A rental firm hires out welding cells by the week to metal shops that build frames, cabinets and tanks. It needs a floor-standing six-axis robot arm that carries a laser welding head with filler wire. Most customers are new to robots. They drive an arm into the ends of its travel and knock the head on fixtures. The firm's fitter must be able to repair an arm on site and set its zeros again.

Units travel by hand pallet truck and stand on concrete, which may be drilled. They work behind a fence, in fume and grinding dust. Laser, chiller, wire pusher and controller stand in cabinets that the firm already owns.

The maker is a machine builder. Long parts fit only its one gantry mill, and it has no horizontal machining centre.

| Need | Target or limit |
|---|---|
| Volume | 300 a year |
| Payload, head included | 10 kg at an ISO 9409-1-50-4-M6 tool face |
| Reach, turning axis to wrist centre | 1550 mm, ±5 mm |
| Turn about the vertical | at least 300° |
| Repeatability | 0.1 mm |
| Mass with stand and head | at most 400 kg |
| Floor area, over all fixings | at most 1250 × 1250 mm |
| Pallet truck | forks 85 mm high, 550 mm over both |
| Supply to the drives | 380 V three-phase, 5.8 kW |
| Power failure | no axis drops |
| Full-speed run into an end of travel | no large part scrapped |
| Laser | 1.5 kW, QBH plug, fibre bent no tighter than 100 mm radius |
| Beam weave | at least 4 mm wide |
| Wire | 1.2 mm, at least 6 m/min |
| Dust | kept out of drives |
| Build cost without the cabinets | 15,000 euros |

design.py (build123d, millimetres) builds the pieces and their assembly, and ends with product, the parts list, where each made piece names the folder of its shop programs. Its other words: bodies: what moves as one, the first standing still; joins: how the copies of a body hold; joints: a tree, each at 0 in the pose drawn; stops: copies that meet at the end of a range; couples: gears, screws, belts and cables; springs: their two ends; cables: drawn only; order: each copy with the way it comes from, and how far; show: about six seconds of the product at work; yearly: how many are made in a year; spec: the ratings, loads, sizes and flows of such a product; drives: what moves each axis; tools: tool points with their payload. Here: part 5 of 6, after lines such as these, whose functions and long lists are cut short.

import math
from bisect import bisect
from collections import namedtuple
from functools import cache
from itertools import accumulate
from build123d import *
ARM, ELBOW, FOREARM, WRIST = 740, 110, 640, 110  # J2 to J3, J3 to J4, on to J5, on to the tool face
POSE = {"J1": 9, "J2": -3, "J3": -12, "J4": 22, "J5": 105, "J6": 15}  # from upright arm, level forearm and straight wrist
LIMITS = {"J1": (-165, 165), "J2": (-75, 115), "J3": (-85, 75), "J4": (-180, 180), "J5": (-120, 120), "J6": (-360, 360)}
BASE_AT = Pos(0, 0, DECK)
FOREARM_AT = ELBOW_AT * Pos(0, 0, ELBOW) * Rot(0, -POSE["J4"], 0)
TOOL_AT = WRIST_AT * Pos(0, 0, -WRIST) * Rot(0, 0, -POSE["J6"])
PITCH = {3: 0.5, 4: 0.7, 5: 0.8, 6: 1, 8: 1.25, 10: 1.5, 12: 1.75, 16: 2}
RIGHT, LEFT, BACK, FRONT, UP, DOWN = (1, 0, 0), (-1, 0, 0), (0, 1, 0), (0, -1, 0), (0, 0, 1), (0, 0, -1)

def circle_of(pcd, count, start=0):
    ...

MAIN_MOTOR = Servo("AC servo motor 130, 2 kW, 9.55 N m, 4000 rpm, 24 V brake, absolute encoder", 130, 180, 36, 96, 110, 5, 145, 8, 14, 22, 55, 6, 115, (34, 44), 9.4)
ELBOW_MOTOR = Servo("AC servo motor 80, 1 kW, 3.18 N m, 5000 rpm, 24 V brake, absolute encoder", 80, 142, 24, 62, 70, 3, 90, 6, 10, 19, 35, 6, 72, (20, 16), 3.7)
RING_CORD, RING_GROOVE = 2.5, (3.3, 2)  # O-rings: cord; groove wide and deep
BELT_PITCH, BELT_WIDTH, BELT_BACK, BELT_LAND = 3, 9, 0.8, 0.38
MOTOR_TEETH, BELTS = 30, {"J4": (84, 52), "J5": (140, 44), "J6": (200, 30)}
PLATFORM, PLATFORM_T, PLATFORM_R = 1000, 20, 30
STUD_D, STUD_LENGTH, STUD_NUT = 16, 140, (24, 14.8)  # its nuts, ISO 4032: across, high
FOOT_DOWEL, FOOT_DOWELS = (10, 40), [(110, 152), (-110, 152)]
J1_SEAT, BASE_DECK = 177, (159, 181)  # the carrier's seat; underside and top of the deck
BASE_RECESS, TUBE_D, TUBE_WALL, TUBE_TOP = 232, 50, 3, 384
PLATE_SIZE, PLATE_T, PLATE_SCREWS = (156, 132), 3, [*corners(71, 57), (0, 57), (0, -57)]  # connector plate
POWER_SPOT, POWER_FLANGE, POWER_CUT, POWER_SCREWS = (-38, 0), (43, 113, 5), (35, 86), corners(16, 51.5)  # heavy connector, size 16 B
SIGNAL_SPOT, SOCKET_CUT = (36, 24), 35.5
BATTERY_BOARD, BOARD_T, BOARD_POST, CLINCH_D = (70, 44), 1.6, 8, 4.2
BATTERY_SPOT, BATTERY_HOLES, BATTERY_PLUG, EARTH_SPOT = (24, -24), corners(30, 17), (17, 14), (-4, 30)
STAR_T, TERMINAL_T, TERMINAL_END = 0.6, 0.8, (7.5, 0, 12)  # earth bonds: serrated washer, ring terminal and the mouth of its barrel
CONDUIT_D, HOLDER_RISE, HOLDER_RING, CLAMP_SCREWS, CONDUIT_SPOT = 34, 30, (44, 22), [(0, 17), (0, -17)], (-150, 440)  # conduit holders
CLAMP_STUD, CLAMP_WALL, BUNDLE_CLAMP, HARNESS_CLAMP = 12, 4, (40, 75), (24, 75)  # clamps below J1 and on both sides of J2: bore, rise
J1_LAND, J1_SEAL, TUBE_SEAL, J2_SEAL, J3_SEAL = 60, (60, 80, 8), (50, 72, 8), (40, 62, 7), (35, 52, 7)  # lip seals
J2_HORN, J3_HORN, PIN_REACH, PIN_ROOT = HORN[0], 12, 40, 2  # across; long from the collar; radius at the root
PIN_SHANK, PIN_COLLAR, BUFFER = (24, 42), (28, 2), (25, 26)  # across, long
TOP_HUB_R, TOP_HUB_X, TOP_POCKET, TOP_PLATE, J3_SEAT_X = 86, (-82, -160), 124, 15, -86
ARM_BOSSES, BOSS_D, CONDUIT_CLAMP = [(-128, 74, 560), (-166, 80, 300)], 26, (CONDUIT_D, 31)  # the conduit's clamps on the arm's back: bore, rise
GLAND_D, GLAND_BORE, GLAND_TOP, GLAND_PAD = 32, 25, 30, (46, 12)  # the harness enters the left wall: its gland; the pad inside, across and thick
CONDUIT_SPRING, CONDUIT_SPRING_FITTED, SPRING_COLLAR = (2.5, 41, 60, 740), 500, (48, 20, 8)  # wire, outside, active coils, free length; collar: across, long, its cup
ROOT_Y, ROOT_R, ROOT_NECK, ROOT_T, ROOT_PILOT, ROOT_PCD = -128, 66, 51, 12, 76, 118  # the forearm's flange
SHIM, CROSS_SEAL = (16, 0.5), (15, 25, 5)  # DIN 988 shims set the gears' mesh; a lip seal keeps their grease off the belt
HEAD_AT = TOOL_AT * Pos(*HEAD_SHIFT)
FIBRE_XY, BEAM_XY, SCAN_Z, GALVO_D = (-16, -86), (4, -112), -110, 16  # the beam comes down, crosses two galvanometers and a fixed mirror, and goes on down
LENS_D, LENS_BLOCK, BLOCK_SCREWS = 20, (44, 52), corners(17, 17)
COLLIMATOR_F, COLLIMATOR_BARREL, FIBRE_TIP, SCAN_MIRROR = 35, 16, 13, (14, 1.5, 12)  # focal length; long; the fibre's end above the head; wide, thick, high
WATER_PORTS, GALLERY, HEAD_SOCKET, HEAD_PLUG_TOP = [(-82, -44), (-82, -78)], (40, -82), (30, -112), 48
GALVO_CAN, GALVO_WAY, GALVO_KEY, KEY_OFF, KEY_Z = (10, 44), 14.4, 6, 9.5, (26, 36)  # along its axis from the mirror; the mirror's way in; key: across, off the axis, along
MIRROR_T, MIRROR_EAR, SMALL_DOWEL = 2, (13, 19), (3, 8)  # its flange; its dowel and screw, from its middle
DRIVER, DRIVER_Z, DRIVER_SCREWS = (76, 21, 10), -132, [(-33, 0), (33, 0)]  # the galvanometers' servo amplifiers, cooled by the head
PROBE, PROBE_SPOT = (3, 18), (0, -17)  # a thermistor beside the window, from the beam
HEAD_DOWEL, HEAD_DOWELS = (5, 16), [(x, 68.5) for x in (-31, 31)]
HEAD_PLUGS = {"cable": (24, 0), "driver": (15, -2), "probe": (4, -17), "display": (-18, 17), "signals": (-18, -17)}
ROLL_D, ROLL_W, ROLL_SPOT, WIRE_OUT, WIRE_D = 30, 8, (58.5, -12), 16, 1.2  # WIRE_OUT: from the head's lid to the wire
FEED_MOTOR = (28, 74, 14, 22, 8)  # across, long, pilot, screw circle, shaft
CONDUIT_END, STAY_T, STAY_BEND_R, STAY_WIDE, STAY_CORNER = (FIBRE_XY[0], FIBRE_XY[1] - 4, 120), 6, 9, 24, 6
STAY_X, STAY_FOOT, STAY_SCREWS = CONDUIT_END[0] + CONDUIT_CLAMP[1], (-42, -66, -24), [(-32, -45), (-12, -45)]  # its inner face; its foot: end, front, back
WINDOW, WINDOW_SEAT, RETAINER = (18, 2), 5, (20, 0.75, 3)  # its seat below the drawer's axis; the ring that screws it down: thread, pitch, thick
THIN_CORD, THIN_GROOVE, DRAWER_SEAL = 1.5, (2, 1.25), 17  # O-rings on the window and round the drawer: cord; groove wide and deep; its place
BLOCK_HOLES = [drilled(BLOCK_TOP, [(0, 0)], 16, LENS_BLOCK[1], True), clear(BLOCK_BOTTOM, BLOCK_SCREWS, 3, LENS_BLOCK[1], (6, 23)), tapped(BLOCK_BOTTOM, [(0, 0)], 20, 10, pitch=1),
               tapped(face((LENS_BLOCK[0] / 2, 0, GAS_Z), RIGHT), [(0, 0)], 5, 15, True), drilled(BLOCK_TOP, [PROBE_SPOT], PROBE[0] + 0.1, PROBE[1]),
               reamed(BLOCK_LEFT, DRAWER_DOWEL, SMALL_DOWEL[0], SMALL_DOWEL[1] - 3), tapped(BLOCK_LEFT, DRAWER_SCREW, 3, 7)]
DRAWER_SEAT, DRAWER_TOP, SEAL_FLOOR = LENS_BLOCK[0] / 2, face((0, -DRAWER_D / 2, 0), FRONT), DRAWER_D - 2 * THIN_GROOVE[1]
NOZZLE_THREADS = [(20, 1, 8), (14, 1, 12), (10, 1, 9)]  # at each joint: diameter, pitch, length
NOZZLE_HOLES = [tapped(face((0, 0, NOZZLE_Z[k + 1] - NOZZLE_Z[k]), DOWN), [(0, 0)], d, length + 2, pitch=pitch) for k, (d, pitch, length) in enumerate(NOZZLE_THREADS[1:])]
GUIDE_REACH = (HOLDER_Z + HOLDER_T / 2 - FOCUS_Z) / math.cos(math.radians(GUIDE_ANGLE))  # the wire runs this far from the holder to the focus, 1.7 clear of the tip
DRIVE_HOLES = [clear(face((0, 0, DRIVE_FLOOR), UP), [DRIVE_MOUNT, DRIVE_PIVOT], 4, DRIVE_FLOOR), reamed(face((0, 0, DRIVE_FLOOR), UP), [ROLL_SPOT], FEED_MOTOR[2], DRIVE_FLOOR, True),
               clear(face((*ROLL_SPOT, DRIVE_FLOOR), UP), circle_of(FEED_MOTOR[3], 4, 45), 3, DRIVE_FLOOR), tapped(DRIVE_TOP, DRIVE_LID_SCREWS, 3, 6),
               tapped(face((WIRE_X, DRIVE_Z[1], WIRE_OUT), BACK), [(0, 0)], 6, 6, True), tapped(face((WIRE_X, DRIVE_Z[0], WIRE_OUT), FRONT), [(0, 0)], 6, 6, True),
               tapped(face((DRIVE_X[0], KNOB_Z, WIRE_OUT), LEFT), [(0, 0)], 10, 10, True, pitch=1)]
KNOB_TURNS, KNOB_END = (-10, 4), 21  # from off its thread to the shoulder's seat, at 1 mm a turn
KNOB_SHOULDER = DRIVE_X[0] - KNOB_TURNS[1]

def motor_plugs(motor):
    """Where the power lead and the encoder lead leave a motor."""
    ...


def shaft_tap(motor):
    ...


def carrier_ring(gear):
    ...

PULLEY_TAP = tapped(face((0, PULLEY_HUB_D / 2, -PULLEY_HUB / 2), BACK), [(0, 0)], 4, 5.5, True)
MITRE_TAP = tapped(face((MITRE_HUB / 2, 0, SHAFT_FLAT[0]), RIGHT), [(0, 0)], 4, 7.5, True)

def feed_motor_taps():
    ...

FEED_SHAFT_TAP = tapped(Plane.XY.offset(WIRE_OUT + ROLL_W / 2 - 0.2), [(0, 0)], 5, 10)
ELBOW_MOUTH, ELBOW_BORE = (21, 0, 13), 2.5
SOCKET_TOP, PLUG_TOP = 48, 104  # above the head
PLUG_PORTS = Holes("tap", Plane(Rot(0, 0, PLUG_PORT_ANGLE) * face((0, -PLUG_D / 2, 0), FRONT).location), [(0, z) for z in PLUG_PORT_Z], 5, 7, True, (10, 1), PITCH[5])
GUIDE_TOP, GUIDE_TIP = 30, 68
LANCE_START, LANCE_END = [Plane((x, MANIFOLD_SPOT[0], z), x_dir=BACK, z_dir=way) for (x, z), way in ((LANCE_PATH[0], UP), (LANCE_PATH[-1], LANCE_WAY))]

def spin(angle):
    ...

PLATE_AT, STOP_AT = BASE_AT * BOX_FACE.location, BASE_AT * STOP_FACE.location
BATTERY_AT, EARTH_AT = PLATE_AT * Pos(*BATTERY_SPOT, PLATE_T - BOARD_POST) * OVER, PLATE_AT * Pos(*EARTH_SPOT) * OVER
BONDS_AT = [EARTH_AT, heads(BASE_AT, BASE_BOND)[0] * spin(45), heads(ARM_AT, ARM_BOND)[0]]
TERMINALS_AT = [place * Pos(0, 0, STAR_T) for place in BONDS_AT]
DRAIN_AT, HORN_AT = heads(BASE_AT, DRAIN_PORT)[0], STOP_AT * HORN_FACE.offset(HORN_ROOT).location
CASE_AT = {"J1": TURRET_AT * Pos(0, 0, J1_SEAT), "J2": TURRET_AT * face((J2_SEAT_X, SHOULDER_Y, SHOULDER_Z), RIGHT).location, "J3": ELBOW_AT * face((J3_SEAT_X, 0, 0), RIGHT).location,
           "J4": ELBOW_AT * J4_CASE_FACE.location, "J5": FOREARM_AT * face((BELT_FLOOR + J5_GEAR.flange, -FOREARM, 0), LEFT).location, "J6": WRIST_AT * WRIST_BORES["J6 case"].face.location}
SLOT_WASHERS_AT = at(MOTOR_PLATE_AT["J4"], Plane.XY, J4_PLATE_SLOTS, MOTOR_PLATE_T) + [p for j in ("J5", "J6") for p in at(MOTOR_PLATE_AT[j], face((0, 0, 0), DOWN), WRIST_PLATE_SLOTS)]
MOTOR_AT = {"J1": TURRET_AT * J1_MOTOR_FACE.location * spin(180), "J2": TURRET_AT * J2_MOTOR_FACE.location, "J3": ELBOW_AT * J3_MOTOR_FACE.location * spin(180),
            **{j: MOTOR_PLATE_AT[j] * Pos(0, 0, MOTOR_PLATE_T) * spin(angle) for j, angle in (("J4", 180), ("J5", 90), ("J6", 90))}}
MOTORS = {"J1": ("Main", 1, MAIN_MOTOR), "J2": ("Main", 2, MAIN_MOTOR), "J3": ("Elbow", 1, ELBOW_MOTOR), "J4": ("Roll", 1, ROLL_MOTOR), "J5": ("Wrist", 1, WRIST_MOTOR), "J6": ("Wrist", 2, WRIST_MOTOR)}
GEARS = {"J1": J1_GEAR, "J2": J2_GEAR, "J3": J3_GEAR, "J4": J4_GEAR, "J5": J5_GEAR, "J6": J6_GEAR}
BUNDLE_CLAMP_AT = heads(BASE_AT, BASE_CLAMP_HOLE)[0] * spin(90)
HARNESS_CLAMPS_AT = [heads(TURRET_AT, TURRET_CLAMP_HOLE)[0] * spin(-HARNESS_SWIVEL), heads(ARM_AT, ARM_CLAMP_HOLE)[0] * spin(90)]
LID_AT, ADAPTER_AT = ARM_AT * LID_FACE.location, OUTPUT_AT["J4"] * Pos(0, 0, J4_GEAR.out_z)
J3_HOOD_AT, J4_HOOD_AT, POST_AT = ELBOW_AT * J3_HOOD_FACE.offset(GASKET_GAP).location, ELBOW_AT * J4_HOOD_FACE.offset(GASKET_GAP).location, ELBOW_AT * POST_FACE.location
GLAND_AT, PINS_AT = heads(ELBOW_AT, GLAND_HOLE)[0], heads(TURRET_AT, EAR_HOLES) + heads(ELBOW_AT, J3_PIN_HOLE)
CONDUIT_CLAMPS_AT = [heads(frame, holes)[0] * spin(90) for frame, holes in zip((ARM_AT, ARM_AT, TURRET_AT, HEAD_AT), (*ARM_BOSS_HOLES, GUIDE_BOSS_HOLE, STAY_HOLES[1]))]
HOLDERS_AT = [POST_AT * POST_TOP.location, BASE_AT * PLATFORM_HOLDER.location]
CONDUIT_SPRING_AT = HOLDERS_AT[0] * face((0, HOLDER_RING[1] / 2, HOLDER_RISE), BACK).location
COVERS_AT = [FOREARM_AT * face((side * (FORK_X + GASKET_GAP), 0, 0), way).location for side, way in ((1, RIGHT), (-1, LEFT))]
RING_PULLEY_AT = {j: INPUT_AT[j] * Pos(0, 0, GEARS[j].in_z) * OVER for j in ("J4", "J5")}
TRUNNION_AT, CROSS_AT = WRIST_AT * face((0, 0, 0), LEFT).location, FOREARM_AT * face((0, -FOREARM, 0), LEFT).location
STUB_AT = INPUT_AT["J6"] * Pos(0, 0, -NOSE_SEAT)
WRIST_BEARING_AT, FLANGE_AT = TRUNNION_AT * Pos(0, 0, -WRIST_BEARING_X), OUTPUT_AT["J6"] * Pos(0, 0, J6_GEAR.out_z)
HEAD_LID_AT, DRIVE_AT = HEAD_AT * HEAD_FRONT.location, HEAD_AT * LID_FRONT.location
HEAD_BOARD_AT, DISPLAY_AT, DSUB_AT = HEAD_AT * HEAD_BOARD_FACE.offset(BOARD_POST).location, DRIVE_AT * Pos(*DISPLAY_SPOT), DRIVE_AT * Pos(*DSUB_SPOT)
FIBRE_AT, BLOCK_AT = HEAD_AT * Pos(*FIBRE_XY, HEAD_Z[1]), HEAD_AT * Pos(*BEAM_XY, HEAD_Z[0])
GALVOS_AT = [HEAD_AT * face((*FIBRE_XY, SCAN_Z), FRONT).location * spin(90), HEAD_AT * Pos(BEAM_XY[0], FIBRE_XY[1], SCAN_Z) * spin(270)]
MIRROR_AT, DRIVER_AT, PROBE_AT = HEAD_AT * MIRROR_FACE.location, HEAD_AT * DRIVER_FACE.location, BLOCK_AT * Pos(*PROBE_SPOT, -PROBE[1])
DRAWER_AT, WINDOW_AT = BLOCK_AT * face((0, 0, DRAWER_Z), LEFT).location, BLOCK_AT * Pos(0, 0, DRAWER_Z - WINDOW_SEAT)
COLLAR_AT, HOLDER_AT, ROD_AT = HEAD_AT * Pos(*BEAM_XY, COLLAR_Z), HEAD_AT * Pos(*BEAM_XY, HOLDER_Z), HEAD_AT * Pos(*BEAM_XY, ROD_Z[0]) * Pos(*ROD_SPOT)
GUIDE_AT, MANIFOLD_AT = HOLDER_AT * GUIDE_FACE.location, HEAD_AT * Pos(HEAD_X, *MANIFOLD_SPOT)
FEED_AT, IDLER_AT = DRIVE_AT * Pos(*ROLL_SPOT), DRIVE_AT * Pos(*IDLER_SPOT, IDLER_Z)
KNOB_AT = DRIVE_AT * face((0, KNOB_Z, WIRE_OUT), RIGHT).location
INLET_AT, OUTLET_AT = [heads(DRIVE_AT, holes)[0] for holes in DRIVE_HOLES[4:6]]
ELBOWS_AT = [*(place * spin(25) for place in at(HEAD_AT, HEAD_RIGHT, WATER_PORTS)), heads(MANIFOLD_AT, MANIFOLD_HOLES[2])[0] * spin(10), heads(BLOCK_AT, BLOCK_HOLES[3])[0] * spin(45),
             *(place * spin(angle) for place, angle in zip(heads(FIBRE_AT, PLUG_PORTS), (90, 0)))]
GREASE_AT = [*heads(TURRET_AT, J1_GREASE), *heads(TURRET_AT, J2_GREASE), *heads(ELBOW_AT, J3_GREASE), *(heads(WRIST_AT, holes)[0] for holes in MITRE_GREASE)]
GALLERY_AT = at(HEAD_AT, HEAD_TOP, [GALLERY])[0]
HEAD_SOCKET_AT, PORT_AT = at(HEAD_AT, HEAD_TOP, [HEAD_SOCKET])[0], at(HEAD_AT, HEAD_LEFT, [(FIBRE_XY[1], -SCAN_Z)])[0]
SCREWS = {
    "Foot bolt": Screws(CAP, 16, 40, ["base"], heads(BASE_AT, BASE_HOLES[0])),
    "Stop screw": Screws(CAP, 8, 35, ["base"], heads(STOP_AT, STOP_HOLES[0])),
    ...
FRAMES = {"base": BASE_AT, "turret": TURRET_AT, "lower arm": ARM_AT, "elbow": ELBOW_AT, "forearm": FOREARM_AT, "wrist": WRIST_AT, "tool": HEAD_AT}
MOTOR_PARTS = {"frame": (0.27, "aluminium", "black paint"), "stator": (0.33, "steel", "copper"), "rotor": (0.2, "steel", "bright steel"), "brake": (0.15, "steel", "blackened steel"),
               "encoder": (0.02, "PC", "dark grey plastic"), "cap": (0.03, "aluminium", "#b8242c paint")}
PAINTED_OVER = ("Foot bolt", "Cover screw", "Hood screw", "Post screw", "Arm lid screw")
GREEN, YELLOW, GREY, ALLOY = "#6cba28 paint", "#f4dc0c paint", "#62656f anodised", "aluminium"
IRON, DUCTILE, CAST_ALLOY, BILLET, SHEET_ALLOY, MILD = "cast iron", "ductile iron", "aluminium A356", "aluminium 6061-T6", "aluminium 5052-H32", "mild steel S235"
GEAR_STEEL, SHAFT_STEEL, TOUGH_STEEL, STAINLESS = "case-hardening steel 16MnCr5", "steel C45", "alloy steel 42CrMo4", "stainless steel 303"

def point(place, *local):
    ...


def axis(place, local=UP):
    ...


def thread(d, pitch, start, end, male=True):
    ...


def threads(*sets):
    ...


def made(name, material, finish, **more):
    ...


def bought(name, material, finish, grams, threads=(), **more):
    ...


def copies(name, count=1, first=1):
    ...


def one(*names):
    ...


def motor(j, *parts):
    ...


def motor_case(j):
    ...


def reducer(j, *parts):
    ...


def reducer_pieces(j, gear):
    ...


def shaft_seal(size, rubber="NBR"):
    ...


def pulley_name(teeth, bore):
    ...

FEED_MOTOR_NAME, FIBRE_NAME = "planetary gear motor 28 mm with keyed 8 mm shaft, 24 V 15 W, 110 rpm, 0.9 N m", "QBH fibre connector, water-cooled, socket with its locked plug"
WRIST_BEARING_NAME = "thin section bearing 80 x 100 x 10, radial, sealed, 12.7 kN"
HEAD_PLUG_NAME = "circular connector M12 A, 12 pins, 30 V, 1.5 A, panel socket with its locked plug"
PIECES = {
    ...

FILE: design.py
    **made("Cross shaft", SHAFT_STEEL, "ground steel"), **made("Stub shaft", SHAFT_STEEL, "bright steel"), **made("Tool flange", STAINLESS, "stainless steel"),
    **made("Tool bracket", BILLET, ALLOY), **made("Head body", BILLET, GREY), **made("Head lid", SHEET_ALLOY, GREY), **made("Bezel", BILLET, GREY),
    **made("Lens block", BILLET, GREY, threads=threads(BLOCK_HOLES[2])), **made("Window drawer", BILLET, GREY),
    **made("Nozzle tube", BILLET, GREY, threads=[thread(*NOZZLE_THREADS[0][:2], 2, NOZZLE_THREADS[0][2]), *threads(NOZZLE_HOLES[0])]),
    **made("Nozzle cone", BILLET, "#2a62b8 anodised", threads=[thread(*NOZZLE_THREADS[1][:2], 2, NOZZLE_THREADS[1][2]), *threads(NOZZLE_HOLES[1])]),
    **made("Nozzle tip", "copper", "copper", threads=[thread(*NOZZLE_THREADS[2][:2], 2, NOZZLE_THREADS[2][2])]),
    **made("Guide collar", BILLET, ALLOY), **made("Guide rod", STAINLESS, "stainless steel"), **made("Guide holder", BILLET, ALLOY), **made("Gas manifold", BILLET, ALLOY),
    **made("Gas nozzle", STAINLESS, "stainless steel"), **made("Drive housing", BILLET, ALLOY, threads=threads(DRIVE_HOLES[6])), **made("Drive lid", "acrylic", "clear"),
    **made("Feed roll", GEAR_STEEL, "ground steel"), **made("Pressure lever", BILLET, ALLOY), **made("Pivot bush", "brass C360", "brass"),
    **made("Pressure knob", BILLET, "black anodised", threads=[thread(10, 1, KNOB_SHOULDER + 2, KNOB_END)]), **made("Pressure spring", "spring steel", "bright steel"),
    **made("Battery board", "FR4", "green"), **made("Head board", "FR4", "green"),
    **made("Levelling foot", MILD, YELLOW), **made("Stop pin", TOUGH_STEEL, "blackened steel"), **made("Elbow stop pin", TOUGH_STEEL, "blackened steel"), **made("Bearing spacer", BILLET, ALLOY),
    **made("Conduit stay", SHEET_ALLOY, "#2c2d31 anodised"), **made("Conduit spring", "spring steel", "blackened steel"),
    **{f"{kind} motor {part}": bought(m.name, material, finish, 1000 * m.kg * share, threads(*shaft_tap(m)) if part == "rotor" else ())
       for kind, _, m in MOTORS.values() for part, (share, material, finish) in MOTOR_PARTS.items()},
    **{name: piece for j, gear in GEARS.items() for name, piece in reducer_pieces(j, gear).items()},
    **{f"{j} case O-ring": {"bought": f"ORING {GEARS[j].spigot - 2 * RING_GROOVE[1]}x{RING_CORD}"} for j in ("J1", "J2", "J3")},
    **{f"{j} carrier O-ring": {"bought": f"ORING {carrier_ring(GEARS[j])}x{RING_CORD}"} for j in ("J1", "J2", "J3")},
    "Main motor O-ring": {"bought": f"ORING {MAIN_MOTOR.ring}x{RING_CORD}"}, "Elbow motor O-ring": {"bought": f"ORING {ELBOW_MOTOR.ring}x{RING_CORD}"},
    "Lens ring": {"bought": f"ORING {LENS_D - 2 * RING_CORD:g}x{RING_CORD}"}, "Window ring": {"bought": f"ORING {WINDOW[0] - 2 * THIN_CORD:g}x{THIN_CORD}"},
    "Drawer ring": {"bought": f"ORING {SEAL_FLOOR:g}x{THIN_CORD}"}, "Cross shaft seal": shaft_seal(CROSS_SEAL),
    "Window retainer": bought("retaining ring for optics M20 x 0.75, 3 thick", "aluminium", "black anodised", 1.1, [thread(*RETAINER[:2], 0, RETAINER[2])]),
    "Tube seal": shaft_seal(TUBE_SEAL), "J1 lip seal": shaft_seal(J1_SEAL, "FKM"), "J2 lip seal": shaft_seal(J2_SEAL, "FKM"), "J3 lip seal": shaft_seal(J3_SEAL, "FKM"),
    **{f"{j} belt": bought(f"timing belt round-tooth 3 mm, 9 wide, endless, {teeth * BELT_PITCH} long, {teeth} teeth", "rubber", "black rubber", 0.06 * teeth, flexible=True) for j, (teeth, _) in BELTS.items()},
    "Pulley": bought(pulley_name(MOTOR_TEETH, "bore 14, keyway"), "aluminium 6061", ALLOY, 21, threads(PULLEY_TAP)),
    **{f"{j} pulley": bought(pulley_name(BELTS[j][1], f"flange bore {GEARS[j].bore}"), "aluminium 6061", ALLOY, 26) for j in ("J4", "J5")},
    "Mitre gear": bought("mitre gear, module 1.5, 20 teeth, bore 10, hardened", "hardened steel", "ground steel", 56, threads(MITRE_TAP)),
    "Wrist bearing inner ring": bought(WRIST_BEARING_NAME, "bearing steel", "ground steel", 63), "Wrist bearing outer ring": bought(WRIST_BEARING_NAME, "bearing steel", "ground steel", 89),
    "Cross bearing inner ring": {"bought": "BEARING 6902"}, "Cross bearing outer ring": {"bought": "BEARING 6902"},
    "Idler inner ring": {"bought": "BEARING 626"}, "Idler outer ring": {"bought": "BEARING 626"},
    "Circlip": bought("shaft circlip DIN 471 15 x 1, groove 14.3 x 1.1", "spring steel", "blackened spring steel", 0.7, flexible=True),
    "Key": bought("round-ended key 5 x 5 x 16", "steel C45", "bright steel", 2.9), "Dowel": {"bought": "ISO2338 6x16"},
    **{name: {"bought": "ISO2338 {}x{}".format(*size)} for name, size in (("Foot dowel", FOOT_DOWEL), ("Head dowel", HEAD_DOWEL), ("Small dowel", SMALL_DOWEL))},
    "Shim": bought("shim ring 10 x 16 x 0.5, steel, DIN 988", "steel", "bright steel", 0.5), "Slot washer": {"bought": "ISO7089 M4"},
    "Foot stud": {"bought": f"ROD M{STUD_D}x{STUD_LENGTH}", "finish": YELLOW}, "Lock nut": {"bought": f"ISO4032 M{STUD_D}", "finish": YELLOW}, "Clamp nut": {"bought": "ISO4035 M8", "finish": "blackened steel"},
    "Power socket": bought("heavy rectangular connector 16 B, bulkhead housing, keyed, modules of 12 poles 40 A and 16 poles 10 A, 2 earth screws, 830 V", "aluminium", "grey paint", 330),
    "Base socket": bought("circular flange socket, shell 22, keyed, 36 poles size 20, 5 A 250 V", "aluminium", "nickel", 70), "Clinch standoff": {"bought": "STANDOFF M3x8"},
    "Earth nut": {"bought": "ISO7040 M5"}, "Earth terminal": bought("crimp ring terminal M5, bent 90 degrees, 1.5-2.5 mm2", "copper", "tin", 1),
    "Serrated washer": bought("serrated lock washer DIN 6798 A 5.3", "spring steel", "zinc steel", 0.3),
    "Conduit holder": bought("conduit holder NW29", "PA6", "black plastic", 22), "Spring collar": bought("split spring collar for conduit NW29, which locks in its ribs", "PA6", "black plastic", 36),
    "Grease nipple": bought("cone grease nipple M6", "zinc steel", "zinc steel", 3.1, [thread(6, 1, 0, -5.5)]),
    **{name: bought(f"polyurethane buffer sleeve {BUFFER[0]} x {horn} x {BUFFER[1]}, 90 Shore A", "rubber", "black rubber", grams)
       for name, horn, grams in (("Buffer", J2_HORN, 9), ("Elbow buffer", J3_HORN, 12))},
    **{name: bought(f"rubber-lined hinged cable clamp {size[0]} mm on an M8 stud", "zinc steel", "blackened steel", grams, [thread(8, PITCH[8], 0, -CLAMP_STUD)])
       for name, size, grams in (("Bundle clamp", BUNDLE_CLAMP, 130), ("Harness clamp", HARNESS_CLAMP, 115), ("Conduit clamp", CONDUIT_CLAMP, 85))},
    "Grommet": bought("slit rubber grommet for a 30 mm hole, 30 x 24, 2 mm panel", "rubber", "black rubber", 4.2, flexible=True),
    "Tube grommet": bought("slit rubber edge grommet for a 44 mm tube", "rubber", "black rubber", 5),
    "Access plug": bought("rubber blanking plug for a 70 mm hole", "rubber", "black rubber", 19),
    "Harness gland": bought("split cable gland M32 x 1.5, insert for two cables, 13 and 10 mm", "PA6", "black plastic", 38, [thread(GLAND_D, 1.5, 0, -10)]),
    "Drain plug": bought("screw plug DIN908 M12x1.5, steel, hexagon socket 6", MILD, "zinc steel", 13.4, [thread(12, 1.5, 0, -12)]),
    "Fibre socket": bought(FIBRE_NAME, "stainless steel", "stainless steel", 260), "Fibre plug": bought(FIBRE_NAME, "stainless steel", "stainless steel", 200, threads(PLUG_PORTS)),
    "Collimator": bought(f"collimating lens 20 mm in its barrel, f {COLLIMATOR_F} mm, fused silica, 1080 nm, 1.5 kW", "glass", "clear", 12), "Focus lens": bought("focus lens 20 mm, f 200 mm, fused silica, 1080 nm", "glass", "clear", 3),
    "Protective window": bought("protective window 18 x 2, fused silica", "glass", "clear", 1.1), "Fixed mirror": bought("fold mirror on a 16 mm flanged mount, 45 degrees, 1080 nm", "aluminium", ALLOY, 8),
    "Galvanometer": bought("galvanometer scanner 16 mm with mirror, position sensor and clocking key, 15 V 1.5 A, 500 Hz", "steel", "blackened steel", 47),
    "Galvo driver": bought("two-axis galvanometer servo amplifier, +-15 V 3 A peak, differential inputs, ready output", "aluminium", "black anodised", 32),
    "Thermistor": bought("thermistor probe 3 x 18, NTC 10k", "stainless steel", "stainless steel", 0.8),
    "Port plug": bought("screw plug DIN908 M16x1.5, steel, hexagon socket 8", MILD, "zinc steel", 22, [thread(16, 1.5, 0, -12)]),
    "Head socket": bought(HEAD_PLUG_NAME, "brass", "nickel", 22, [thread(16, 1.5, 0, -12)]), "Head plug": bought(HEAD_PLUG_NAME, "PA6", "black plastic", 16),
    "Gallery plug": bought("taper plug DIN 906 M8x1, coated with sealant", "stainless steel", "stainless steel", 2.4, [thread(8, 1, 0, -8)]),
    "Board post": bought("brass board post M3 x 8 with a 6 mm stud", "brass", "brass", 1.8, [thread(3, 0.5, 0, -6), thread(3, 0.5, BOARD_POST, BOARD_POST - 6, False)]),
    "Display": bought("serial touch display 2.2 inch, 5 V 0.5 W", "glass", "#3c6fe0 plastic", 18), "Signal socket": bought("D-sub socket, 9 poles", "steel", "black plastic", 7),
    "Wire guide": bought("wire guide tube 6 mm with tip and liner socket, for 1.2 mm wire", "brass", "nickel", 26),
    "Gooseneck": bought("gooseneck gas line 8 mm x 300, M8x1 both ends", "steel", "stainless steel", 92,
                        [{**thread(8, 1, 0, 0), "from": point(end.location), "to": point(end.location, 0, 0, 8)} for end in (LANCE_START, LANCE_END)]),
    "Push-in elbow": bought("push-in elbow M5, 6 mm tube, swivelling, 10 bar", "brass", "nickel", 7, [thread(5, 0.8, 0, -4)]),
    "Outlet fitting": bought("push-in pneumatic fitting M6, 6 mm tube, straight, 10 bar", "brass", "nickel", 12, [thread(6, 1, 0, -5)]),
    "Liner coupling": bought("quick coupling for a wire liner, M6", "brass", "nickel", 70, [thread(6, 1, 0, -5)]),
    "Wire tube": bought("wire guide tube 3 x 1.6 x 25, funnelled, for 1.2 mm wire", "brass", "brass", 1.1),
    "Feed motor": bought(FEED_MOTOR_NAME, "steel", "bright steel", 190, threads(feed_motor_taps())), "Feed motor shaft": bought(FEED_MOTOR_NAME, "steel", "bright steel", 21, threads(FEED_SHAFT_TAP)),
    **{name: {"bought": f"{s.standard} M{s.d}x{s.length}", "finish": GREEN if name in PAINTED_OVER else "blackened steel"} for name, s in SCREWS.items()}}

BODIES = {
    "base": [],
    "turret": [*one("Turret", "Tube seal", "J1 lip seal", "J2 lip seal", "J1 case O-ring", "J2 case O-ring"), *reducer("J1", "case"), *reducer("J2", "case"), *motor_case("J1"), *motor_case("J2"),
               *copies("Main motor O-ring", 2), *copies("Grease nipple", 2), *copies("Stop pin", 2), *copies("Buffer", 2), "Harness clamp-1", "Conduit clamp-3"],
    "J1 input": [*reducer("J1", "input"), "Centre gear-1"], "J1 rotor": [*motor("J1", "rotor"), *one("Pinion", "End washer")], "J2 rotor": motor("J2", "rotor") + reducer("J2", "input"),
    "lower arm": [*one("Lower arm", "Arm lid", "Grommet", "J2 carrier O-ring", "J3 carrier O-ring"), "Harness clamp-2", *copies("Conduit clamp", 2), "Serrated washer-3", "Earth terminal-3",
                  *reducer("J2", "carrier"), *reducer("J3", "carrier")],
    "elbow": [*one("Elbow", "Motor cover", "Elbow cover", "Motor cover gasket", "Elbow cover gasket", "Harness gland", "Conduit post", "Conduit holder", "J3 lip seal", "J3 case O-ring", "Elbow motor O-ring",
                   "Roll motor plate", "J4 belt", "Elbow stop pin", "Elbow buffer", "Conduit spring", "Spring collar"),
              "Grease nipple-3", *copies("Slot washer", 4), *reducer("J3", "case"), *reducer("J4", "case"), *motor_case("J3"), *motor_case("J4")],
    "J3 rotor": motor("J3", "rotor") + reducer("J3", "input"), "J4 rotor": [*motor("J4", "rotor"), "Pulley-1"], "J4 input": [*reducer("J4", "input"), "J4 pulley-1"],
    "forearm": [*one("Forearm", "Access plug", "Roll flange", "Cable liner", "J5 belt", "J6 belt", "Wrist bearing outer ring"), *copies("Belt cover", 2), *copies("Cover gasket", 2), *copies("Wrist motor plate", 2),
                "Dowel-2", *copies("Slot washer", 8, 5), *reducer("J4", "carrier"), *reducer("J5", "case"), *motor_case("J5"), *motor_case("J6")],
    "J5 rotor": [*motor("J5", "rotor"), "Pulley-2"], "J5 input": [*reducer("J5", "input"), "J5 pulley-1"], "J6 rotor": [*motor("J6", "rotor"), "Pulley-3"],
    "wrist": [*one("Wrist", "Trunnion", "Bearing spacer", "Wrist bearing inner ring", "Cross shaft seal", "Nose ring"), "Grease nipple-4", *copies("Cross bearing outer ring", 2), *reducer("J5", "carrier"), *reducer("J6", "case")],
    "cross shaft": [*one("Cross shaft", "Circlip", "Key", "Mitre gear", "Shim"), "Pulley-4", *copies("Cross bearing inner ring", 2)], "J6 input": [*reducer("J6", "input"), "Stub shaft-1", "Mitre gear-2", "Shim-2"],
    "tool": [*one("Tool flange", "Dowel", "Tool bracket", "Head body", "Fibre socket", "Fibre plug", "Collimator", "Fixed mirror", "Port plug", "Gallery plug", "Head socket", "Head plug", "Head board", "Head lid",
                  "Display", "Bezel", "Galvo driver", "Thermistor", "Window retainer", "Drawer ring",
                  "Signal socket", "Lens block", "Focus lens", "Window drawer", "Protective window", "Window ring", "Nozzle tube", "Nozzle cone", "Nozzle tip", "Guide collar", "Guide rod",
                  "Guide holder", "Wire guide", "Gas manifold", "Gooseneck", "Gas nozzle", "Drive housing", "Feed motor", "Pivot bush", "Liner coupling",
                  "Outlet fitting", "Drive lid"), *reducer("J6", "carrier"), *copies("Lens ring", 2), *copies("Galvanometer", 2), *copies("Board post", 4), *copies("Push-in elbow", 6),
             *copies("Head dowel", 2), *copies("Small dowel", 2), *copies("Wire tube", 2), *one("Conduit stay", "Clamp nut"), "Conduit clamp-4"],
    "feed": one("Feed motor shaft", "Feed roll"), "lever": one("Pressure lever", "Idler inner ring"), "idler": one("Idler outer ring"), "knob": one("Pressure knob", "Pressure spring")}
for screw_name, pattern in SCREWS.items():
    for index, copy_name in enumerate(copies(screw_name, len(pattern.places))):
        BODIES[pattern.bodies[index * len(pattern.bodies) // len(pattern.places)]].append(copy_name)


def hinge(name, on, moves, place, about=UP, **more):
    travel = {"range": [limit - POSE[name] for limit in LIMITS[name]]} if name in LIMITS else {}
    return {"name": name, "type": "hinge", "on": on, "moves": moves, "at": point(place), "axis": axis(place, about), **travel, **more}


def spindle(name, on, place):
    return hinge(name, on, name, place)


def unit(j, follows, ratio):
    return {"follows": follows, "drive": j, "ratio": ratio, "between": reducer(j, "input", "carrier"), "unit": True}


def drive(j, rated, peak, speed, **more):
    return {"joint": j, "by": motor(j, "stator", "rotor"), "rated": rated, "peak": peak, "speed": speed, "brake": True, **more}


def put(names, place, travel, way=UP):
    """The copies come in along an axis of a place."""
    return {"put": names if isinstance(names, list) else [names if names[0] == "@" else names + "-1"], "from": axis(place, way), "travel": travel}


def fasten(name, travel, part=0, of=1):
    """A pattern of screws, or one of its equal parts."""
    count = len(SCREWS[name].places) // of
    return put(copies(name, count, part * count + 1), SCREWS[name].places[part * count], travel)


def steer(names, place, *moves):
    """The copies come in by several straight moves, listed from their place outward."""
    return {"put": names, "path": [axis(place, move) for move in moves]}


def group(name, first, *steps):
    return {"group": name, "steps": [{"put": first if isinstance(first, list) else one(first)}, *steps]}


def stretched(name):
    return {"put": [name], "in_place": "opened"}


def laid(joint):
    return {"put": [f"{joint} belt-1"], "in_place": "wound"}


def cycloid_unit(j, *steps):
    return group(f"{j} reducer", reducer(j), stretched(f"{j} case O-ring-1"), put(f"{j} carrier O-ring", CASE_AT[j], 10, DOWN), *steps)


def bond(number):
    """An earth lead's terminal, on a serrated washer."""
    return [put([f"{name}-{number}"], BONDS_AT[number - 1], 30) for name in ("Serrated washer", "Earth terminal")]


def tension(part, travel):
    """A motor's plate is screwed down, with its belt taut."""
    return [put(copies("Slot washer", 4, 4 * part + 1), SLOT_WASHERS_AT[4 * part], travel), fasten("Tension screw", travel, part, 3)]


def belt_motor(j, plate, number):
    return group(f"{j} motor", motor(j), put([plate], MOTOR_AT[j], 40, DOWN), fasten("Small motor screw", 30, number - 1, 3), put([f"Pulley-{number}"], MOTOR_AT[j], 40, DOWN),
                 fasten("Pulley set screw", 20, number - 1, 4))


ORDER = [
    *[group(f"foot {k}", [f"Levelling foot-{k}"], put([f"Foot stud-{k}"], BASE_AT, 30), put([f"Lock nut-{k}"], BASE_AT, 130), put([f"Lock nut-{k + 4}"], BASE_AT, 70)) for k in range(1, 5)],
    group("platform", "Platform", *[put(f"@foot {k}", BASE_AT, 50, DOWN) for k in range(1, 5)], put(copies("Lock nut", 4, 9), BASE_AT, 30), put(["Conduit holder-2"], BASE_AT, 20), fasten("Holder screw", 30, 1, 2),
          put(copies("Foot dowel", 2), BASE_AT, 30)),
    {"put": ["@platform"]},
    cycloid_unit("J1", put("Centre gear", BASE_AT, 30), fasten("Gear screw", 40)),
    group("foot", "Base", put("Cable tube", BASE_AT, 80), put("Drain plug", DRAIN_AT, 30)),
    group("pedestal", "Turret", put("Tube seal", BASE_AT, 150, DOWN), put("@J1 reducer", BASE_AT, 90, DOWN), fasten("J1 case screw", 60), put("@foot", BASE_AT, 230, DOWN), fasten("J1 carrier screw", 200),
          *bond(2), fasten("Bond screw", 180, 0, 2), put("Bundle clamp", BUNDLE_CLAMP_AT, 180)),
    put("@pedestal", BASE_AT, 40), put("Tube grommet", BASE_AT, 20), fasten("Foot bolt", 60),
    group("stop", "Stop block", put(["Buffer-3"], HORN_AT, 40)), put("@stop", STOP_AT, 40), fasten("Stop screw", 50),
    group("connectors", "Connector plate", put(copies("Clinch standoff", 4), PLATE_AT, 20), put(one("Power socket", "Base socket"), PLATE_AT, 40), fasten("Socket screw", 30), fasten("Power socket screw", 40),
          fasten("Earth screw", 30), *bond(1), put("Earth nut", EARTH_AT, 30), put("Battery board", BATTERY_AT, 30), fasten("Board screw", 30, 0, 2)),
    put("@connectors", PLATE_AT, 50), fasten("Plate screw", 30),
    put("J1 lip seal", MOTOR_AT["J1"], 30),
    group("J1 motor", motor("J1"), put(["Main motor O-ring-1"], MOTOR_AT["J1"], 70, DOWN), put("Pinion", MOTOR_AT["J1"], 70, DOWN), put("End washer", MOTOR_AT["J1"], 30, DOWN), fasten("Pinion screw", 80)),
    put("@J1 motor", MOTOR_AT["J1"], 130), fasten("Main motor screw", 220, 0, 2), put("Grease nipple", GREASE_AT[0], 30), fasten("Grease plug", 30, 0, 6),
    put("J2 lip seal", MOTOR_AT["J2"], 30), cycloid_unit("J2"), put("@J2 reducer", CASE_AT["J2"], 150, DOWN), fasten("J2 case screw", 70),
    put(["Grease nipple-2"], GREASE_AT[2], 30), fasten("Grease plug", 30, 1, 6),
    group("J2 motor", motor("J2"), put(["Main motor O-ring-2"], MOTOR_AT["J2"], 70, DOWN)), put("@J2 motor", MOTOR_AT["J2"], 80), fasten("Main motor screw", 220, 1, 2), fasten("Input screw", 120, 0, 2),
    put(copies("Stop pin", 2), CASE_AT["J2"], 100, DOWN), put(copies("Buffer", 2), CASE_AT["J2"], 80, DOWN), put("Harness clamp", HARNESS_CLAMPS_AT[0], 20), put(["Conduit clamp-3"], CONDUIT_CLAMPS_AT[2], 30),
    put("Lower arm", CASE_AT["J2"], 90, DOWN), fasten("J2 carrier screw", 140), fasten("Grease plug", 120, 4, 6), *bond(3), fasten("Bond screw", 120, 1, 2),
    put(["Harness clamp-2"], HARNESS_CLAMPS_AT[1], 120), put(copies("Conduit clamp", 2), CONDUIT_CLAMPS_AT[0], 30),
    cycloid_unit("J3"), group("J3 motor", motor("J3"), put("Elbow motor O-ring", MOTOR_AT["J3"], 50, DOWN)),
    group("J4 reducer", reducer("J4"), put("J4 pulley", RING_PULLEY_AT["J4"], 20), fasten("Pulley screw", 30, 0, 2)),
    group("roll flange", "Roll flange", put("Cable liner", ADAPTER_AT, 110), put(["Dowel-2"], ADAPTER_AT, 20)), belt_motor("J4", "Roll motor plate-1", 1),
    group("elbow", "Elbow", put("J3 lip seal", MOTOR_AT["J3"], 100), put("@J3 reducer", CASE_AT["J3"], 140, DOWN), fasten("J3 case screw", 60),
          put(["Grease nipple-3"], GREASE_AT[4], 100), fasten("Grease plug", 100, 2, 6), put("@J3 motor", MOTOR_AT["J3"], 130), fasten("Elbow motor screw", 180), fasten("Input screw", 110, 1, 2),
          put("@J4 reducer", CASE_AT["J4"], 80), fasten("J4 case screw", 40), put("Elbow stop pin", PINS_AT[2], 60), put("Elbow buffer", PINS_AT[2], 40), put("Harness gland", GLAND_AT, 30),
          put("@J4 motor", MOTOR_AT["J4"], 130), laid("J4"), *tension(0, 160)),
    put("@elbow", CASE_AT["J3"], 60), fasten("J3 carrier screw", 100), fasten("Grease plug", 80, 5, 6),
    group("arm lid", "Arm lid", put("Grommet", LID_AT, 20)), put("@arm lid", LID_AT, 30), fasten("Arm lid screw", 30),
    group("J5 reducer", reducer("J5"), put("J5 pulley", RING_PULLEY_AT["J5"], 20), fasten("Pulley screw", 30, 1, 2)),
    group("J6 reducer", reducer("J6"), put("Stub shaft", STUB_AT, 20, DOWN), fasten("Stub screw", 40), put(["Shim-2"], STUB_AT, 30, DOWN), put(["Mitre gear-2"], STUB_AT, 30, DOWN), fasten("Mitre set screw", 20, 1, 2)),
    group("cross drive", "Trunnion", put("Cross shaft seal", TRUNNION_AT, 30, DOWN),
          put(one("Cross bearing inner ring", "Cross bearing outer ring"), TRUNNION_AT, 20, DOWN), put(["Cross bearing inner ring-2", "Cross bearing outer ring-2"], TRUNNION_AT, 20),
          put("Cross shaft", CROSS_AT, 70, DOWN), stretched("Circlip-1"), put("Key", CROSS_AT, 20, RIGHT), put(["Pulley-4"], CROSS_AT, 30), fasten("Pulley set screw", 50, 3, 4),
          put("Shim", CROSS_AT, 30, DOWN), put("Mitre gear", CROSS_AT, 30, DOWN), fasten("Mitre set screw", 50, 0, 2), put(one("Wrist bearing inner ring", "Wrist bearing outer ring"), TRUNNION_AT, 60, DOWN),
          put("Bearing spacer", TRUNNION_AT, 60, DOWN)),
    belt_motor("J5", "Wrist motor plate-1", 2), belt_motor("J6", "Wrist motor plate-2", 3),
    group("wrist", "Wrist", put(["Grease nipple-4"], GREASE_AT[6], 20), fasten("Grease plug", 20, 3, 6)),
    group("forearm", "Forearm", put("Access plug", FOREARM_AT, 190, FRONT),
          put("@wrist", FOREARM_AT, 160, FRONT), put("@J5 reducer", CASE_AT["J5"], 70, DOWN), fasten("J5 case screw", 40), fasten("J5 output screw", 150),
          put("@J6 reducer", CASE_AT["J6"], 90), put("Nose ring", CASE_AT["J6"], 40), fasten("Nose screw", 50), put("Tool flange", FLANGE_AT, 30), fasten("Flange screw", 30), put("Dowel", FLANGE_AT, 20),
          put("@cross drive", TRUNNION_AT, 90), fasten("Trunnion screw", 50), put("@J5 motor", MOTOR_AT["J5"], 150, DOWN), laid("J5"), *tension(1, 40),
          put("@J6 motor", MOTOR_AT["J6"], 150, DOWN), laid("J6"), *tension(2, 40)),
    put("@roll flange", ADAPTER_AT, 90), fasten("J4 output screw", 40), put("@forearm", ADAPTER_AT, 30),
    *[steer(copies("Forearm screw", 4, first), FOREARM_AT, (0, -26, 0), (0, 0, side * 120)) for first, side in ((1, 1), (5, -1))],
    *[step for k, place in enumerate(COVERS_AT) for step in (put([f"Cover gasket-{k + 1}"], place, 30), put([f"Belt cover-{k + 1}"], place, 30), fasten("Cover screw", 40, k, 2))],
    put("Motor cover gasket", J3_HOOD_AT, 130), put("Motor cover", J3_HOOD_AT, 130), fasten("Hood screw", 130, 0, 2),
    put("Elbow cover gasket", J4_HOOD_AT, 110), put("Elbow cover", J4_HOOD_AT, 110), fasten("Hood screw", 110, 1, 2),
    put("Conduit post", POST_AT, 30), fasten("Post screw", 40), put("Conduit holder", HOLDERS_AT[0], 20), fasten("Holder screw", 30, 0, 2),
    put("Conduit spring", CONDUIT_SPRING_AT, 30), put("Spring collar", CONDUIT_SPRING_AT, 30),
    put("Tool bracket", TOOL_AT, 30, DOWN), fasten("Bracket screw", 130),
    group("drawer", "Window drawer", put("Protective window", WINDOW_AT, 30), put("Window ring", WINDOW_AT, 30), put("Window retainer", WINDOW_AT, 30), stretched("Drawer ring-1")),
    group("lens block", "Lens block", put("Focus lens", BLOCK_AT, 20), put(["Lens ring-2"], BLOCK_AT, 20), put("Thermistor", BLOCK_AT, 30), put(["Small dowel-2"], DRAWER_AT, 20),
          put("@drawer", DRAWER_AT, 50), fasten("Drawer screw", 30), put(["Push-in elbow-4"], ELBOWS_AT[3], 20)),
    group("head lid", "Head lid", put("Display", DISPLAY_AT, 20), put("Bezel", DISPLAY_AT, 20), fasten("Bezel screw", 30), put("Signal socket", DSUB_AT, 20), fasten("Signal socket screw", 20)),
    group("lever", "Pressure lever", put(one("Idler inner ring", "Idler outer ring"), IDLER_AT, 20), fasten("Idler screw", 30), put("Pivot bush", DRIVE_AT, 30)),
    group("inlet", "Liner coupling", put("Wire tube", INLET_AT, 20, DOWN)), group("outlet", "Outlet fitting", put(["Wire tube-2"], OUTLET_AT, 20, DOWN)),
    group("pull drive", "Drive housing", put(one("Feed motor", "Feed motor shaft"), FEED_AT, 40, DOWN), fasten("Feed motor screw", 40), put("Feed roll", FEED_AT, 30), fasten("Roll screw", 30),
          put("@inlet", INLET_AT, 30)),
    group("gas lance", "Gas manifold", put("Gooseneck", HEAD_AT, 20, DOWN), put("Gas nozzle", HEAD_AT * LANCE_END.location, 20), put(["Push-in elbow-3"], ELBOWS_AT[2], 20)),

    group("wire guide", "Guide holder", put("Guide rod", ROD_AT, 20), fasten("Guide set screw", 20, 1, 3), put("Wire guide", GUIDE_AT, 80), fasten("Guide set screw", 20, 2, 3),
          put("Guide collar", ROD_AT, 60), fasten("Guide set screw", 20, 0, 3)),
    group("head", "Head body", put(["Galvanometer-1"], GALVOS_AT[0], 70), fasten("Galvo set screw", 40, 0, 2), put(["Galvanometer-2"], GALVOS_AT[1], 110), fasten("Galvo set screw", 30, 1, 2),
          put("Small dowel", MIRROR_AT, 30), put("Fixed mirror", MIRROR_AT, 40), fasten("Mirror screw", 30), put("Galvo driver", DRIVER_AT, 30), fasten("Driver screw", 30),
          put(copies("Head dowel", 2), HEAD_AT, 20, BACK), put("Port plug", PORT_AT, 30), put("Collimator", FIBRE_AT, 70), put("Lens ring", FIBRE_AT, 50), put(one("Fibre socket", "Fibre plug"), FIBRE_AT, 50), fasten("Fibre socket screw", 110),
          put("Gallery plug", GALLERY_AT, 20), put(one("Head socket", "Head plug"), HEAD_SOCKET_AT, 20), put(copies("Push-in elbow", 2), ELBOWS_AT[0], 20), put(copies("Push-in elbow", 2, 5), ELBOWS_AT[4], 20),
          put(copies("Board post", 4), HEAD_BOARD_AT, 60), put("Head board", HEAD_BOARD_AT, 50), fasten("Board screw", 50, 1, 2), put("@head lid", HEAD_LID_AT, 30), fasten("Head lid screw", 30),
          put("@pull drive", DRIVE_AT, 100), fasten("Drive screw", 50), put("@outlet", OUTLET_AT, 30),
          put("@lever", DRIVE_AT, 40), fasten("Pivot screw", 50), put("Pressure spring", KNOB_AT, 40, DOWN), put("Pressure knob", KNOB_AT, 30, DOWN),
          put("Drive lid", DRIVE_AT, 20), fasten("Drive lid screw", 20), put("@lens block", BLOCK_AT, 20, DOWN), fasten("Lens block screw", 70),
          put("Nozzle tube", BLOCK_AT, 20, DOWN), put("Nozzle cone", BLOCK_AT, 12, DOWN), put("Nozzle tip", BLOCK_AT, 12, DOWN), put("@wire guide", BLOCK_AT, 130, DOWN), fasten("Collar screw", 50),
          put("@gas lance", MANIFOLD_AT, 30, RIGHT), fasten("Manifold screw", 40)),
    put("@head", HEAD_AT, 40, FRONT), fasten("Head screw", 40),
    steer(one("Conduit stay"), HEAD_AT, (0, 0, 2), (160, 0, 0)), fasten("Stay screw", 30), put(["Conduit clamp-4"], CONDUIT_CLAMPS_AT[3], 30), put("Clamp nut", CONDUIT_CLAMPS_AT[3], 20, DOWN)]


def cable(d, finish, *runs):
    """Runs of (body, points in its frame); a fourth item of a point is the way in which the cable passes it."""
    stops = [(body, Vector(point(FRAMES[body], *p[:3])), Vector(axis(FRAMES[body], p[3])) if len(p) > 3 else None) for body, points in runs for p in points]
    through = []
    for k, (body, here, way) in enumerate(stops):
        before, after = stops[max(k - 1, 0)][1], stops[min(k + 1, len(stops) - 1)][1]
        way = way or sum(((b - a).normalized() for a, b in ((before, here), (here, after)) if (b - a).length), Vector())
        through.append([body, [round(v, 1) for v in here], [round(v, 3) for v in way.normalized()]])
    return {"d": d, "finish": finish, "through": through}


def local(body, place, spot=(0, 0, 0), way=None):
    """A point of a placed piece, in the frame of its link."""
    inside = FRAMES[body].inverse() * place
    return (*point(inside, *spot), axis(inside, way)) if way else tuple(point(inside, *spot))


def plug(j, body, lead, way=BACK):
    return local(body, MOTOR_AT[j], motor_plugs(MOTORS[j][2])[lead], way)


def behind(socket, x, y, way=DOWN):
    return local("base", PLATE_AT, (socket[0] + x, socket[1] + y, PLATE_T - 20), way)


def earth(body, number, *runs):
    return cable(3, "#7fae20 plastic", *runs, (body, [local(body, TERMINALS_AT[number - 1], TERMINAL_END, DOWN)]))


def rising(socket, x, y):
    """From a base socket through the bundle's clamp and up the cable tube."""
    return ("base", [behind(socket, x / 2, y / 2 if socket == SIGNAL_SPOT else y), local("base", BUNDLE_CLAMP_AT, (0, -x, BUNDLE_CLAMP[1] - y), RIGHT), (x, 18 + 0.7 * y, 106 + 0.7 * y), (x, y, BASE_DECK[0], UP)]), ("turret", [(x, y, TUBE_TOP, UP)])


def shoulder_loop(socket, x, y, side, lift=0):
    """On from the cable tube, in a loop about J2 between its two clamps."""
    eyes = [(u, v + side, w, way) for body, place in zip(("turret", "lower arm"), HARNESS_CLAMPS_AT) for u, v, w, way in [local(body, place, (0, 0, HARNESS_CLAMP[1] + lift), LEFT)]]
    return (*rising(socket, x, y), ("turret", [(0.7 * x - 8, 14 + (y + side) / 2, 438), eyes[0], (-142, side + 14, 360), (-209, side - 24, 288), (-262, side - 108, 278)]),
            ("lower arm", [(-265, side - 5, -143), eyes[1]]))


def sleeve():
    """It wraps the leads in the loop about J2, from clamp to clamp."""
    whole = cable(HARNESS_CLAMP[0], BLACK, *shoulder_loop(POWER_SPOT, -12, 0, 0))
    return {**whole, "through": whole["through"][-6:]}


def harness(d, socket, x, y, side):
    """On through the lower arm, and in a loop about J3 to the elbow's gland."""
    return cable(d, BLACK, *shoulder_loop(socket, x, y, side),
                 ("lower arm", [(-202, side, 150), (-152, side, 390), (-124, side, 600), (-121, side, 678, UP), (TOP_HUB_X[1] - 1, side, ARM - 1, (-0.9, 0, 0.44)), (-222, side + 8, ARM + 66, UP)]),
                 ("elbow", [(-146, side - 10, 150, RIGHT), local("elbow", GLAND_AT, (side, 0, GLAND_TOP), DOWN), branch(side, 0)]))


def branch(x, y):
    return local("elbow", GLAND_AT, (x, y, 2 - GLAND_PAD[1]), DOWN)


def wrist_lead(d, j, lead, x, z):
    """From the elbow's gland through the liner of J4."""
    end = plug(j, "forearm", lead)
    over = [(end[0] / 2, -325, 35), (end[0] * 0.9, end[1] + 38, 38, FRONT), (end[0], end[1] + 19, 19, DOWN)] if j == "J5" else []
    return cable(d, BLACK, ("elbow", [branch(4 - x / 2, -z / 2), (x / 2 - 44, 14, 140 + z / 2, (0, 2, -1)), (x / 2 - 44, 36, 128 + z, (0, 3, -1)), (x - 21, 56, ELBOW + 9 + z, RIGHT),
                                      (x, 36, ELBOW + 4 + z, FRONT), (x, -38, ELBOW + z, FRONT)]),
                 ("forearm", [(x, ROOT_Y - 3, z, FRONT), (x, -250, z), *over, end]))


def hose(d, finish, spot, end, *between):
    """From a spot in the conduit's mouth to a fitting of the head."""
    return cable(d, finish, ("tool", [(CONDUIT_END[0] + spot[0], CONDUIT_END[1] + spot[1], CONDUIT_MOUTH + 8), *between, end]))


def past_stay(z):
    """Between the stay and the fork."""
    return STAY_X + 1, CONDUIT_END[1] + STAY_WIDE / 2 + HOSE_D + 2, z


def across_conduit(number):
    """The conduit's section at one of its points, with x toward the wire's liner."""
    body, centre, way = CONDUIT["through"][number]
    side, way = Vector(axis(FRAMES[body], LINER_SIDES.get(body, RIGHT))), Vector(way).normalized()
    return body, Plane(centre, x_dir=side - way * side.dot(way), z_dir=way).location


def tie(number, d=CONDUIT_D):
    """A cable tie round the wire's liner and the conduit, or a ring of the conduit that is d across."""
    body, on = across_conduit(number)
    loop = circle_of(d + TIE_D, 8)[1:] + [(LINER_ASIDE + x, y) for x, y in circle_of(WIRE_LINER_D + TIE_D, 6, -60)[:3]]
    return cable(TIE_D, "white nylon", (body, [local(body, on, (x, y, 0)) for x, y in loop + loop[:1]]))


def ribs():
    """The conduit's corrugations, from its clamp on the head up to its smooth sleeve."""
    (_, start, way_in), (_, end, way_out) = CONDUIT["through"][1:3]
    path = Edge.make_spline([start, end], tangents=[way_in, way_out])
    sections = [Plane(path @ (s / path.length), z_dir=path % (s / path.length)).location for s in range(3 * RIB_PITCH, round(path.length), RIB_PITCH)]
    return [cable(RIB_D, BLACK, ("tool", [local("tool", on * spin(angle), (CONDUIT_D / 2 - 0.5, 0, 0), BACK) for angle in range(0, 361, 45)])) for on in sections]


def ribbon(*points):
    return cable(RIBBON, BLACK, ("tool", points))


def driver_end(x):
    return local("tool", DRIVER_AT, (x, DRIVER[1] / 2, DRIVER[2] / 2), FRONT)


def mouth(k, way=LEFT):
    return local("tool", ELBOWS_AT[k], ELBOW_MOUTH, way)


def in_mouth(k):
    return point(ELBOWS_AT[k] * Pos(*ELBOW_MOUTH), -3, 0, 0)


def flow(medium, bar, fitting, out):
    """The valves stand in the chiller and the laser's cabinet."""
    return {"of": medium, "bar": bar, "in": in_mouth(fitting), "out": out, "bore": ELBOW_BORE}


BLACK, BLUE, PALE_BLUE = "black rubber", "#18249c plastic", "#3a86c0 plastic"
HOLDER_EYES = [local(body, place, (0, 0, HOLDER_RISE), BACK) for body, place in zip(("elbow", "base"), HOLDERS_AT)]
CLAMP_EYES = [(*local(body, place, (0, 0, CONDUIT_CLAMP[1])), DOWN) for body, place in zip(("lower arm", "lower arm", "turret"), CONDUIT_CLAMPS_AT)]
RIBBON = 1  # thickness of the flat leads inside the head
WIRE_LINER_D, LINER_ASIDE, TIE_D = 9, 29, 1.2  # the wire's liner is tied to the conduit
LINER_SIDES = {"turret": (0.8, 0.6, 0.3), "base": UP}
HOSE_D, FIBRE_D, CONDUIT_MOUTH = 6, 8, CONDUIT_END[2] - 12  # every push-in fitting takes 6 mm tube
RIB_D, RIB_PITCH = 3, 5
CONDUIT = cable(CONDUIT_D, BLACK,  # no bend under the fibre's 100 mm radius
                ("tool", [(*CONDUIT_END[:2], CONDUIT_MOUTH, UP), (*CONDUIT_END, UP), (-13, -72, 245)]),
                ("elbow", [(-88, -722, 295), (-80, -585, 365), HOLDER_EYES[0], local("elbow", CONDUIT_SPRING_AT, (0, 0, CONDUIT_SPRING_FITTED + SPRING_COLLAR[1]), UP),
                           (-54, 365, 427), (-105, 434, 347), (-112, 464, 208), (-115, 387, 92)]),
                ("lower arm", [(-122, 191, 700), *CLAMP_EYES[:2], (-214, 149, 185)]),  # the loop of J2 is 920 long
                ("turret", [(-357, 164, 631), (-357, 247, 587), (-309, 292, 526), (-246, 276, 463), (-174, 132, 361), CLAMP_EYES[2], (-255, 193, 117)]),  # that of J1 1300
                ("base", [(-442, 276, 43), (-570, 360, 19), (-607, 493, 19), (-523, 597, 19), (-411, 604, 19), (-258, 479, 24), HOLDER_EYES[1], (-20, PLATFORM / 2, HOLDER_RISE, (0.65, 0.76, 0))]))
HEAD_PAD = {name: local("tool", HEAD_BOARD_AT, (*spot, BOARD_T + 7)) for name, spot in HEAD_PLUGS.items()}
CABLES = [
    cable(10, BLACK, *rising(POWER_SPOT, 9, 11), ("turret", [(11, 56, 447), (10, 169, 469), (62, 201, 486), plug("J1", "turret", 0)])),
    cable(6, BLACK, *rising(SIGNAL_SPOT, -3, 14), ("turret", [(0, 66, 478), (26, 160, 540), (74, 198, 560), plug("J1", "turret", 1)])),
    cable(10, BLACK, *rising(POWER_SPOT, 12, -5), ("turret", [(29, -47, 433), (61, -120, 366), (114, -149, 351), plug("J2", "turret", 0)])),
    cable(6, BLACK, *rising(SIGNAL_SPOT, 2, 1), ("turret", [(20, -34, 446), (90, -80, 404), (184, -138, 358), plug("J2", "turret", 1)])),
    harness(13, POWER_SPOT, -12, 0, 5), harness(10, SIGNAL_SPOT, -3, -13, -7), sleeve(),
    cable(7, BLACK, ("elbow", [branch(3, 3), (-24, -10, 134, RIGHT), (34, -6, 128), (66, -2, 98), (84, 0, 68), (127, 0, 52, RIGHT)])),
    cable(5, BLACK, ("elbow", [branch(-7, 2), (-24, -19, 133, RIGHT), (32, -19, 128), (62, -20, 100), (82, -20, 66), (140, -20, 54), (183, -2, 50)])),
    cable(6, BLACK, ("elbow", [branch(6, -4), (-42, 22, 146, BACK), (-6, 54, 137, RIGHT)])), cable(5, BLACK, ("elbow", [branch(-6, -3), (-38, 14, 156, BACK), (-37, 66, 140, BACK), (-5, 97, 136, RIGHT)])),
    wrist_lead(6, "J5", 0, -4, 4), wrist_lead(5, "J5", 1, -5, -4), wrist_lead(6, "J6", 0, 4, 4), wrist_lead(5, "J6", 1, 5, -4),
    earth("base", 1, ("base", [behind(POWER_SPOT, 0, 36), local("base", EARTH_AT, (-12, -3, 38))])), earth("base", 2, ("base", [behind(POWER_SPOT, 0, -36), (-22, 140, 116), (26, 66, 118)])),
    earth("lower arm", 3, *shoulder_loop(POWER_SPOT, -12, 11, -1, -9), ("lower arm", [(-198, 18, 92, BACK), (-182, 34, 44, DOWN), (-176, 16, -20)])),
    cable(3, "red plastic", ("base", [local("base", BATTERY_AT, (*BATTERY_PLUG, BOARD_T + 6), UP), local("base", BATTERY_AT, (19, -12, 36)), behind(SIGNAL_SPOT, 8, -10, UP)])),
    CONDUIT, *ribs(), cable(FIBRE_D, BLACK, ("tool", [local("tool", FIBRE_AT, (0, 0, PLUG_TOP), UP), (*FIBRE_XY, CONDUIT_END[2], UP)])),
    *map(tie, (3, 8, 11, 14, 17, 19, 21, 23, 26)), tie(5, HOLDER_RING[0]),  # the last is a loose guide on the post's holder, in which the liner slides
    cable(WIRE_LINER_D, BLUE, ("tool", [local("tool", INLET_AT, (0, 0, 32), UP)]),
          *[(body, [local(body, on, (LINER_ASIDE, 0, 0), UP)]) for body, on in map(across_conduit, range(2, len(CONDUIT["through"])))]),
    cable(HOSE_D, BLUE, ("tool", [local("tool", OUTLET_AT, (0, 0, 19), UP), (60, -118, -205), local("tool", GUIDE_AT, (0, 0, GUIDE_TOP), DOWN)])),
    cable(WIRE_D, "bright steel", ("tool", [local("tool", INLET_AT, (0, 0, 32), DOWN), local("tool", OUTLET_AT, (0, 0, 19), UP)])),
    cable(WIRE_D, "bright steel", ("tool", [local("tool", GUIDE_AT, (0, 0, GUIDE_TOP), DOWN), local("tool", GUIDE_AT, (0, 0, -GUIDE_REACH), DOWN)])),
    hose(HOSE_D, PALE_BLUE, (-1, -10), mouth(4)), cable(HOSE_D, PALE_BLUE, ("tool", [mouth(5, RIGHT), (38, -80, 27), (52, -54, 10), (57, -48, -14), mouth(0)])),
    hose(HOSE_D, PALE_BLUE, (5, 10), mouth(1), past_stay(62), (44, -47, 20), (62, -36, -20), (62, -42, -52)),
    hose(HOSE_D, PALE_BLUE, (8, -2), mouth(2), past_stay(82), (58, -54, 30), (98, -49, -22)),
    hose(HOSE_D, PALE_BLUE, (9, 5), mouth(3), past_stay(73), (56, -49, 22), (80, -46, -40), (78, -58, -120), (55, -76, -161)),
    hose(6, BLACK, (6, -8), local("tool", HEAD_SOCKET_AT, (0, 0, HEAD_PLUG_TOP), DOWN), (13, -110, 78)),
    hose(4, BLACK, (0, 12), local("tool", FEED_AT, (0, 0, -FEED_MOTOR[1]), UP), (14, -58, 58), (36, -44, 20), (52, -48, -6)),
    ribbon(local("tool", HEAD_SOCKET_AT, (0, 0, -12), DOWN), (28, -118, -50), HEAD_PAD["cable"]), ribbon(HEAD_PAD["driver"], (18, -126, -92), driver_end(26)),
    ribbon(local("tool", GALVOS_AT[0], (0, 0, GALVO_CAN[1]), UP), (-22, -134, -111), driver_end(-27)),
    ribbon(local("tool", GALVOS_AT[1], (0, 0, GALVO_CAN[1]), UP), (6, -96, -56, FRONT), (7, -104, -64, DOWN), (10, -104, -89, DOWN), (11, -109, -94, FRONT), (12, -121, -94, FRONT), (14, -131, -106), driver_end(15)),
    ribbon(local("tool", PROBE_AT, (0, 0, PROBE[1]), UP), (4, -129, -152, UP), (4, -134, -141, UP), (4, -134, -120, UP), (4, -128, -96), HEAD_PAD["probe"]),
    ribbon(local("tool", DISPLAY_AT, way=DOWN), HEAD_PAD["display"]), ribbon(local("tool", DSUB_AT, (0, 0, -8), DOWN), HEAD_PAD["signals"])]
STOP_PINS = [*copies("Stop pin", 2), "Elbow stop pin-1"]

product = {
    "name": "Six-axis laser welding robot",
    "yearly": 300,
    "pieces": PIECES,
    "bodies": BODIES,
    "joins": [["Cable tube-1", "Base-1", "press"], ["Tube grommet-1", "Cable tube-1", "press"], ["Cable liner-1", "Roll flange-1", "press"], ["Dowel-1", "Tool flange-1", "press"],
              ["Dowel-2", "Roll flange-1", "press"], ["J3 lip seal-1", "Elbow-1", "press"],
              *[[seal, "Turret-1", "press"] for seal in one("Tube seal", "J1 lip seal", "J2 lip seal")], *[[post, "Connector plate-1", "press"] for post in copies("Clinch standoff", 4)],
              *[[pin, link, "press"] for pin, link in zip(STOP_PINS, one("Turret", "Turret", "Elbow"))],
              *[[pin, sleeve, "press"] for pin, sleeve in zip([*STOP_PINS, "Stop block-1"], [*copies("Buffer", 2), "Elbow buffer-1", "Buffer-3"])],
              *[[pin, "Platform-1", "press"] for pin in copies("Foot dowel", 2)], *[[pin, "Head body-1", "press"] for pin in (*copies("Head dowel", 2), "Small dowel-1")],
              ["Small dowel-2", "Lens block-1", "press"], ["Wire tube-1", "Liner coupling-1", "press"], ["Wire tube-2", "Outlet fitting-1", "press"],
              ["Wrist bearing inner ring-1", "Trunnion-1", "press"], ["Cross shaft seal-1", "Trunnion-1", "press"], ["Access plug-1", "Forearm-1", "press"],
              ["Thermistor-1", "Lens block-1", "glue"], ["Guide collar-1", "Nozzle tube-1", "clamp"]],
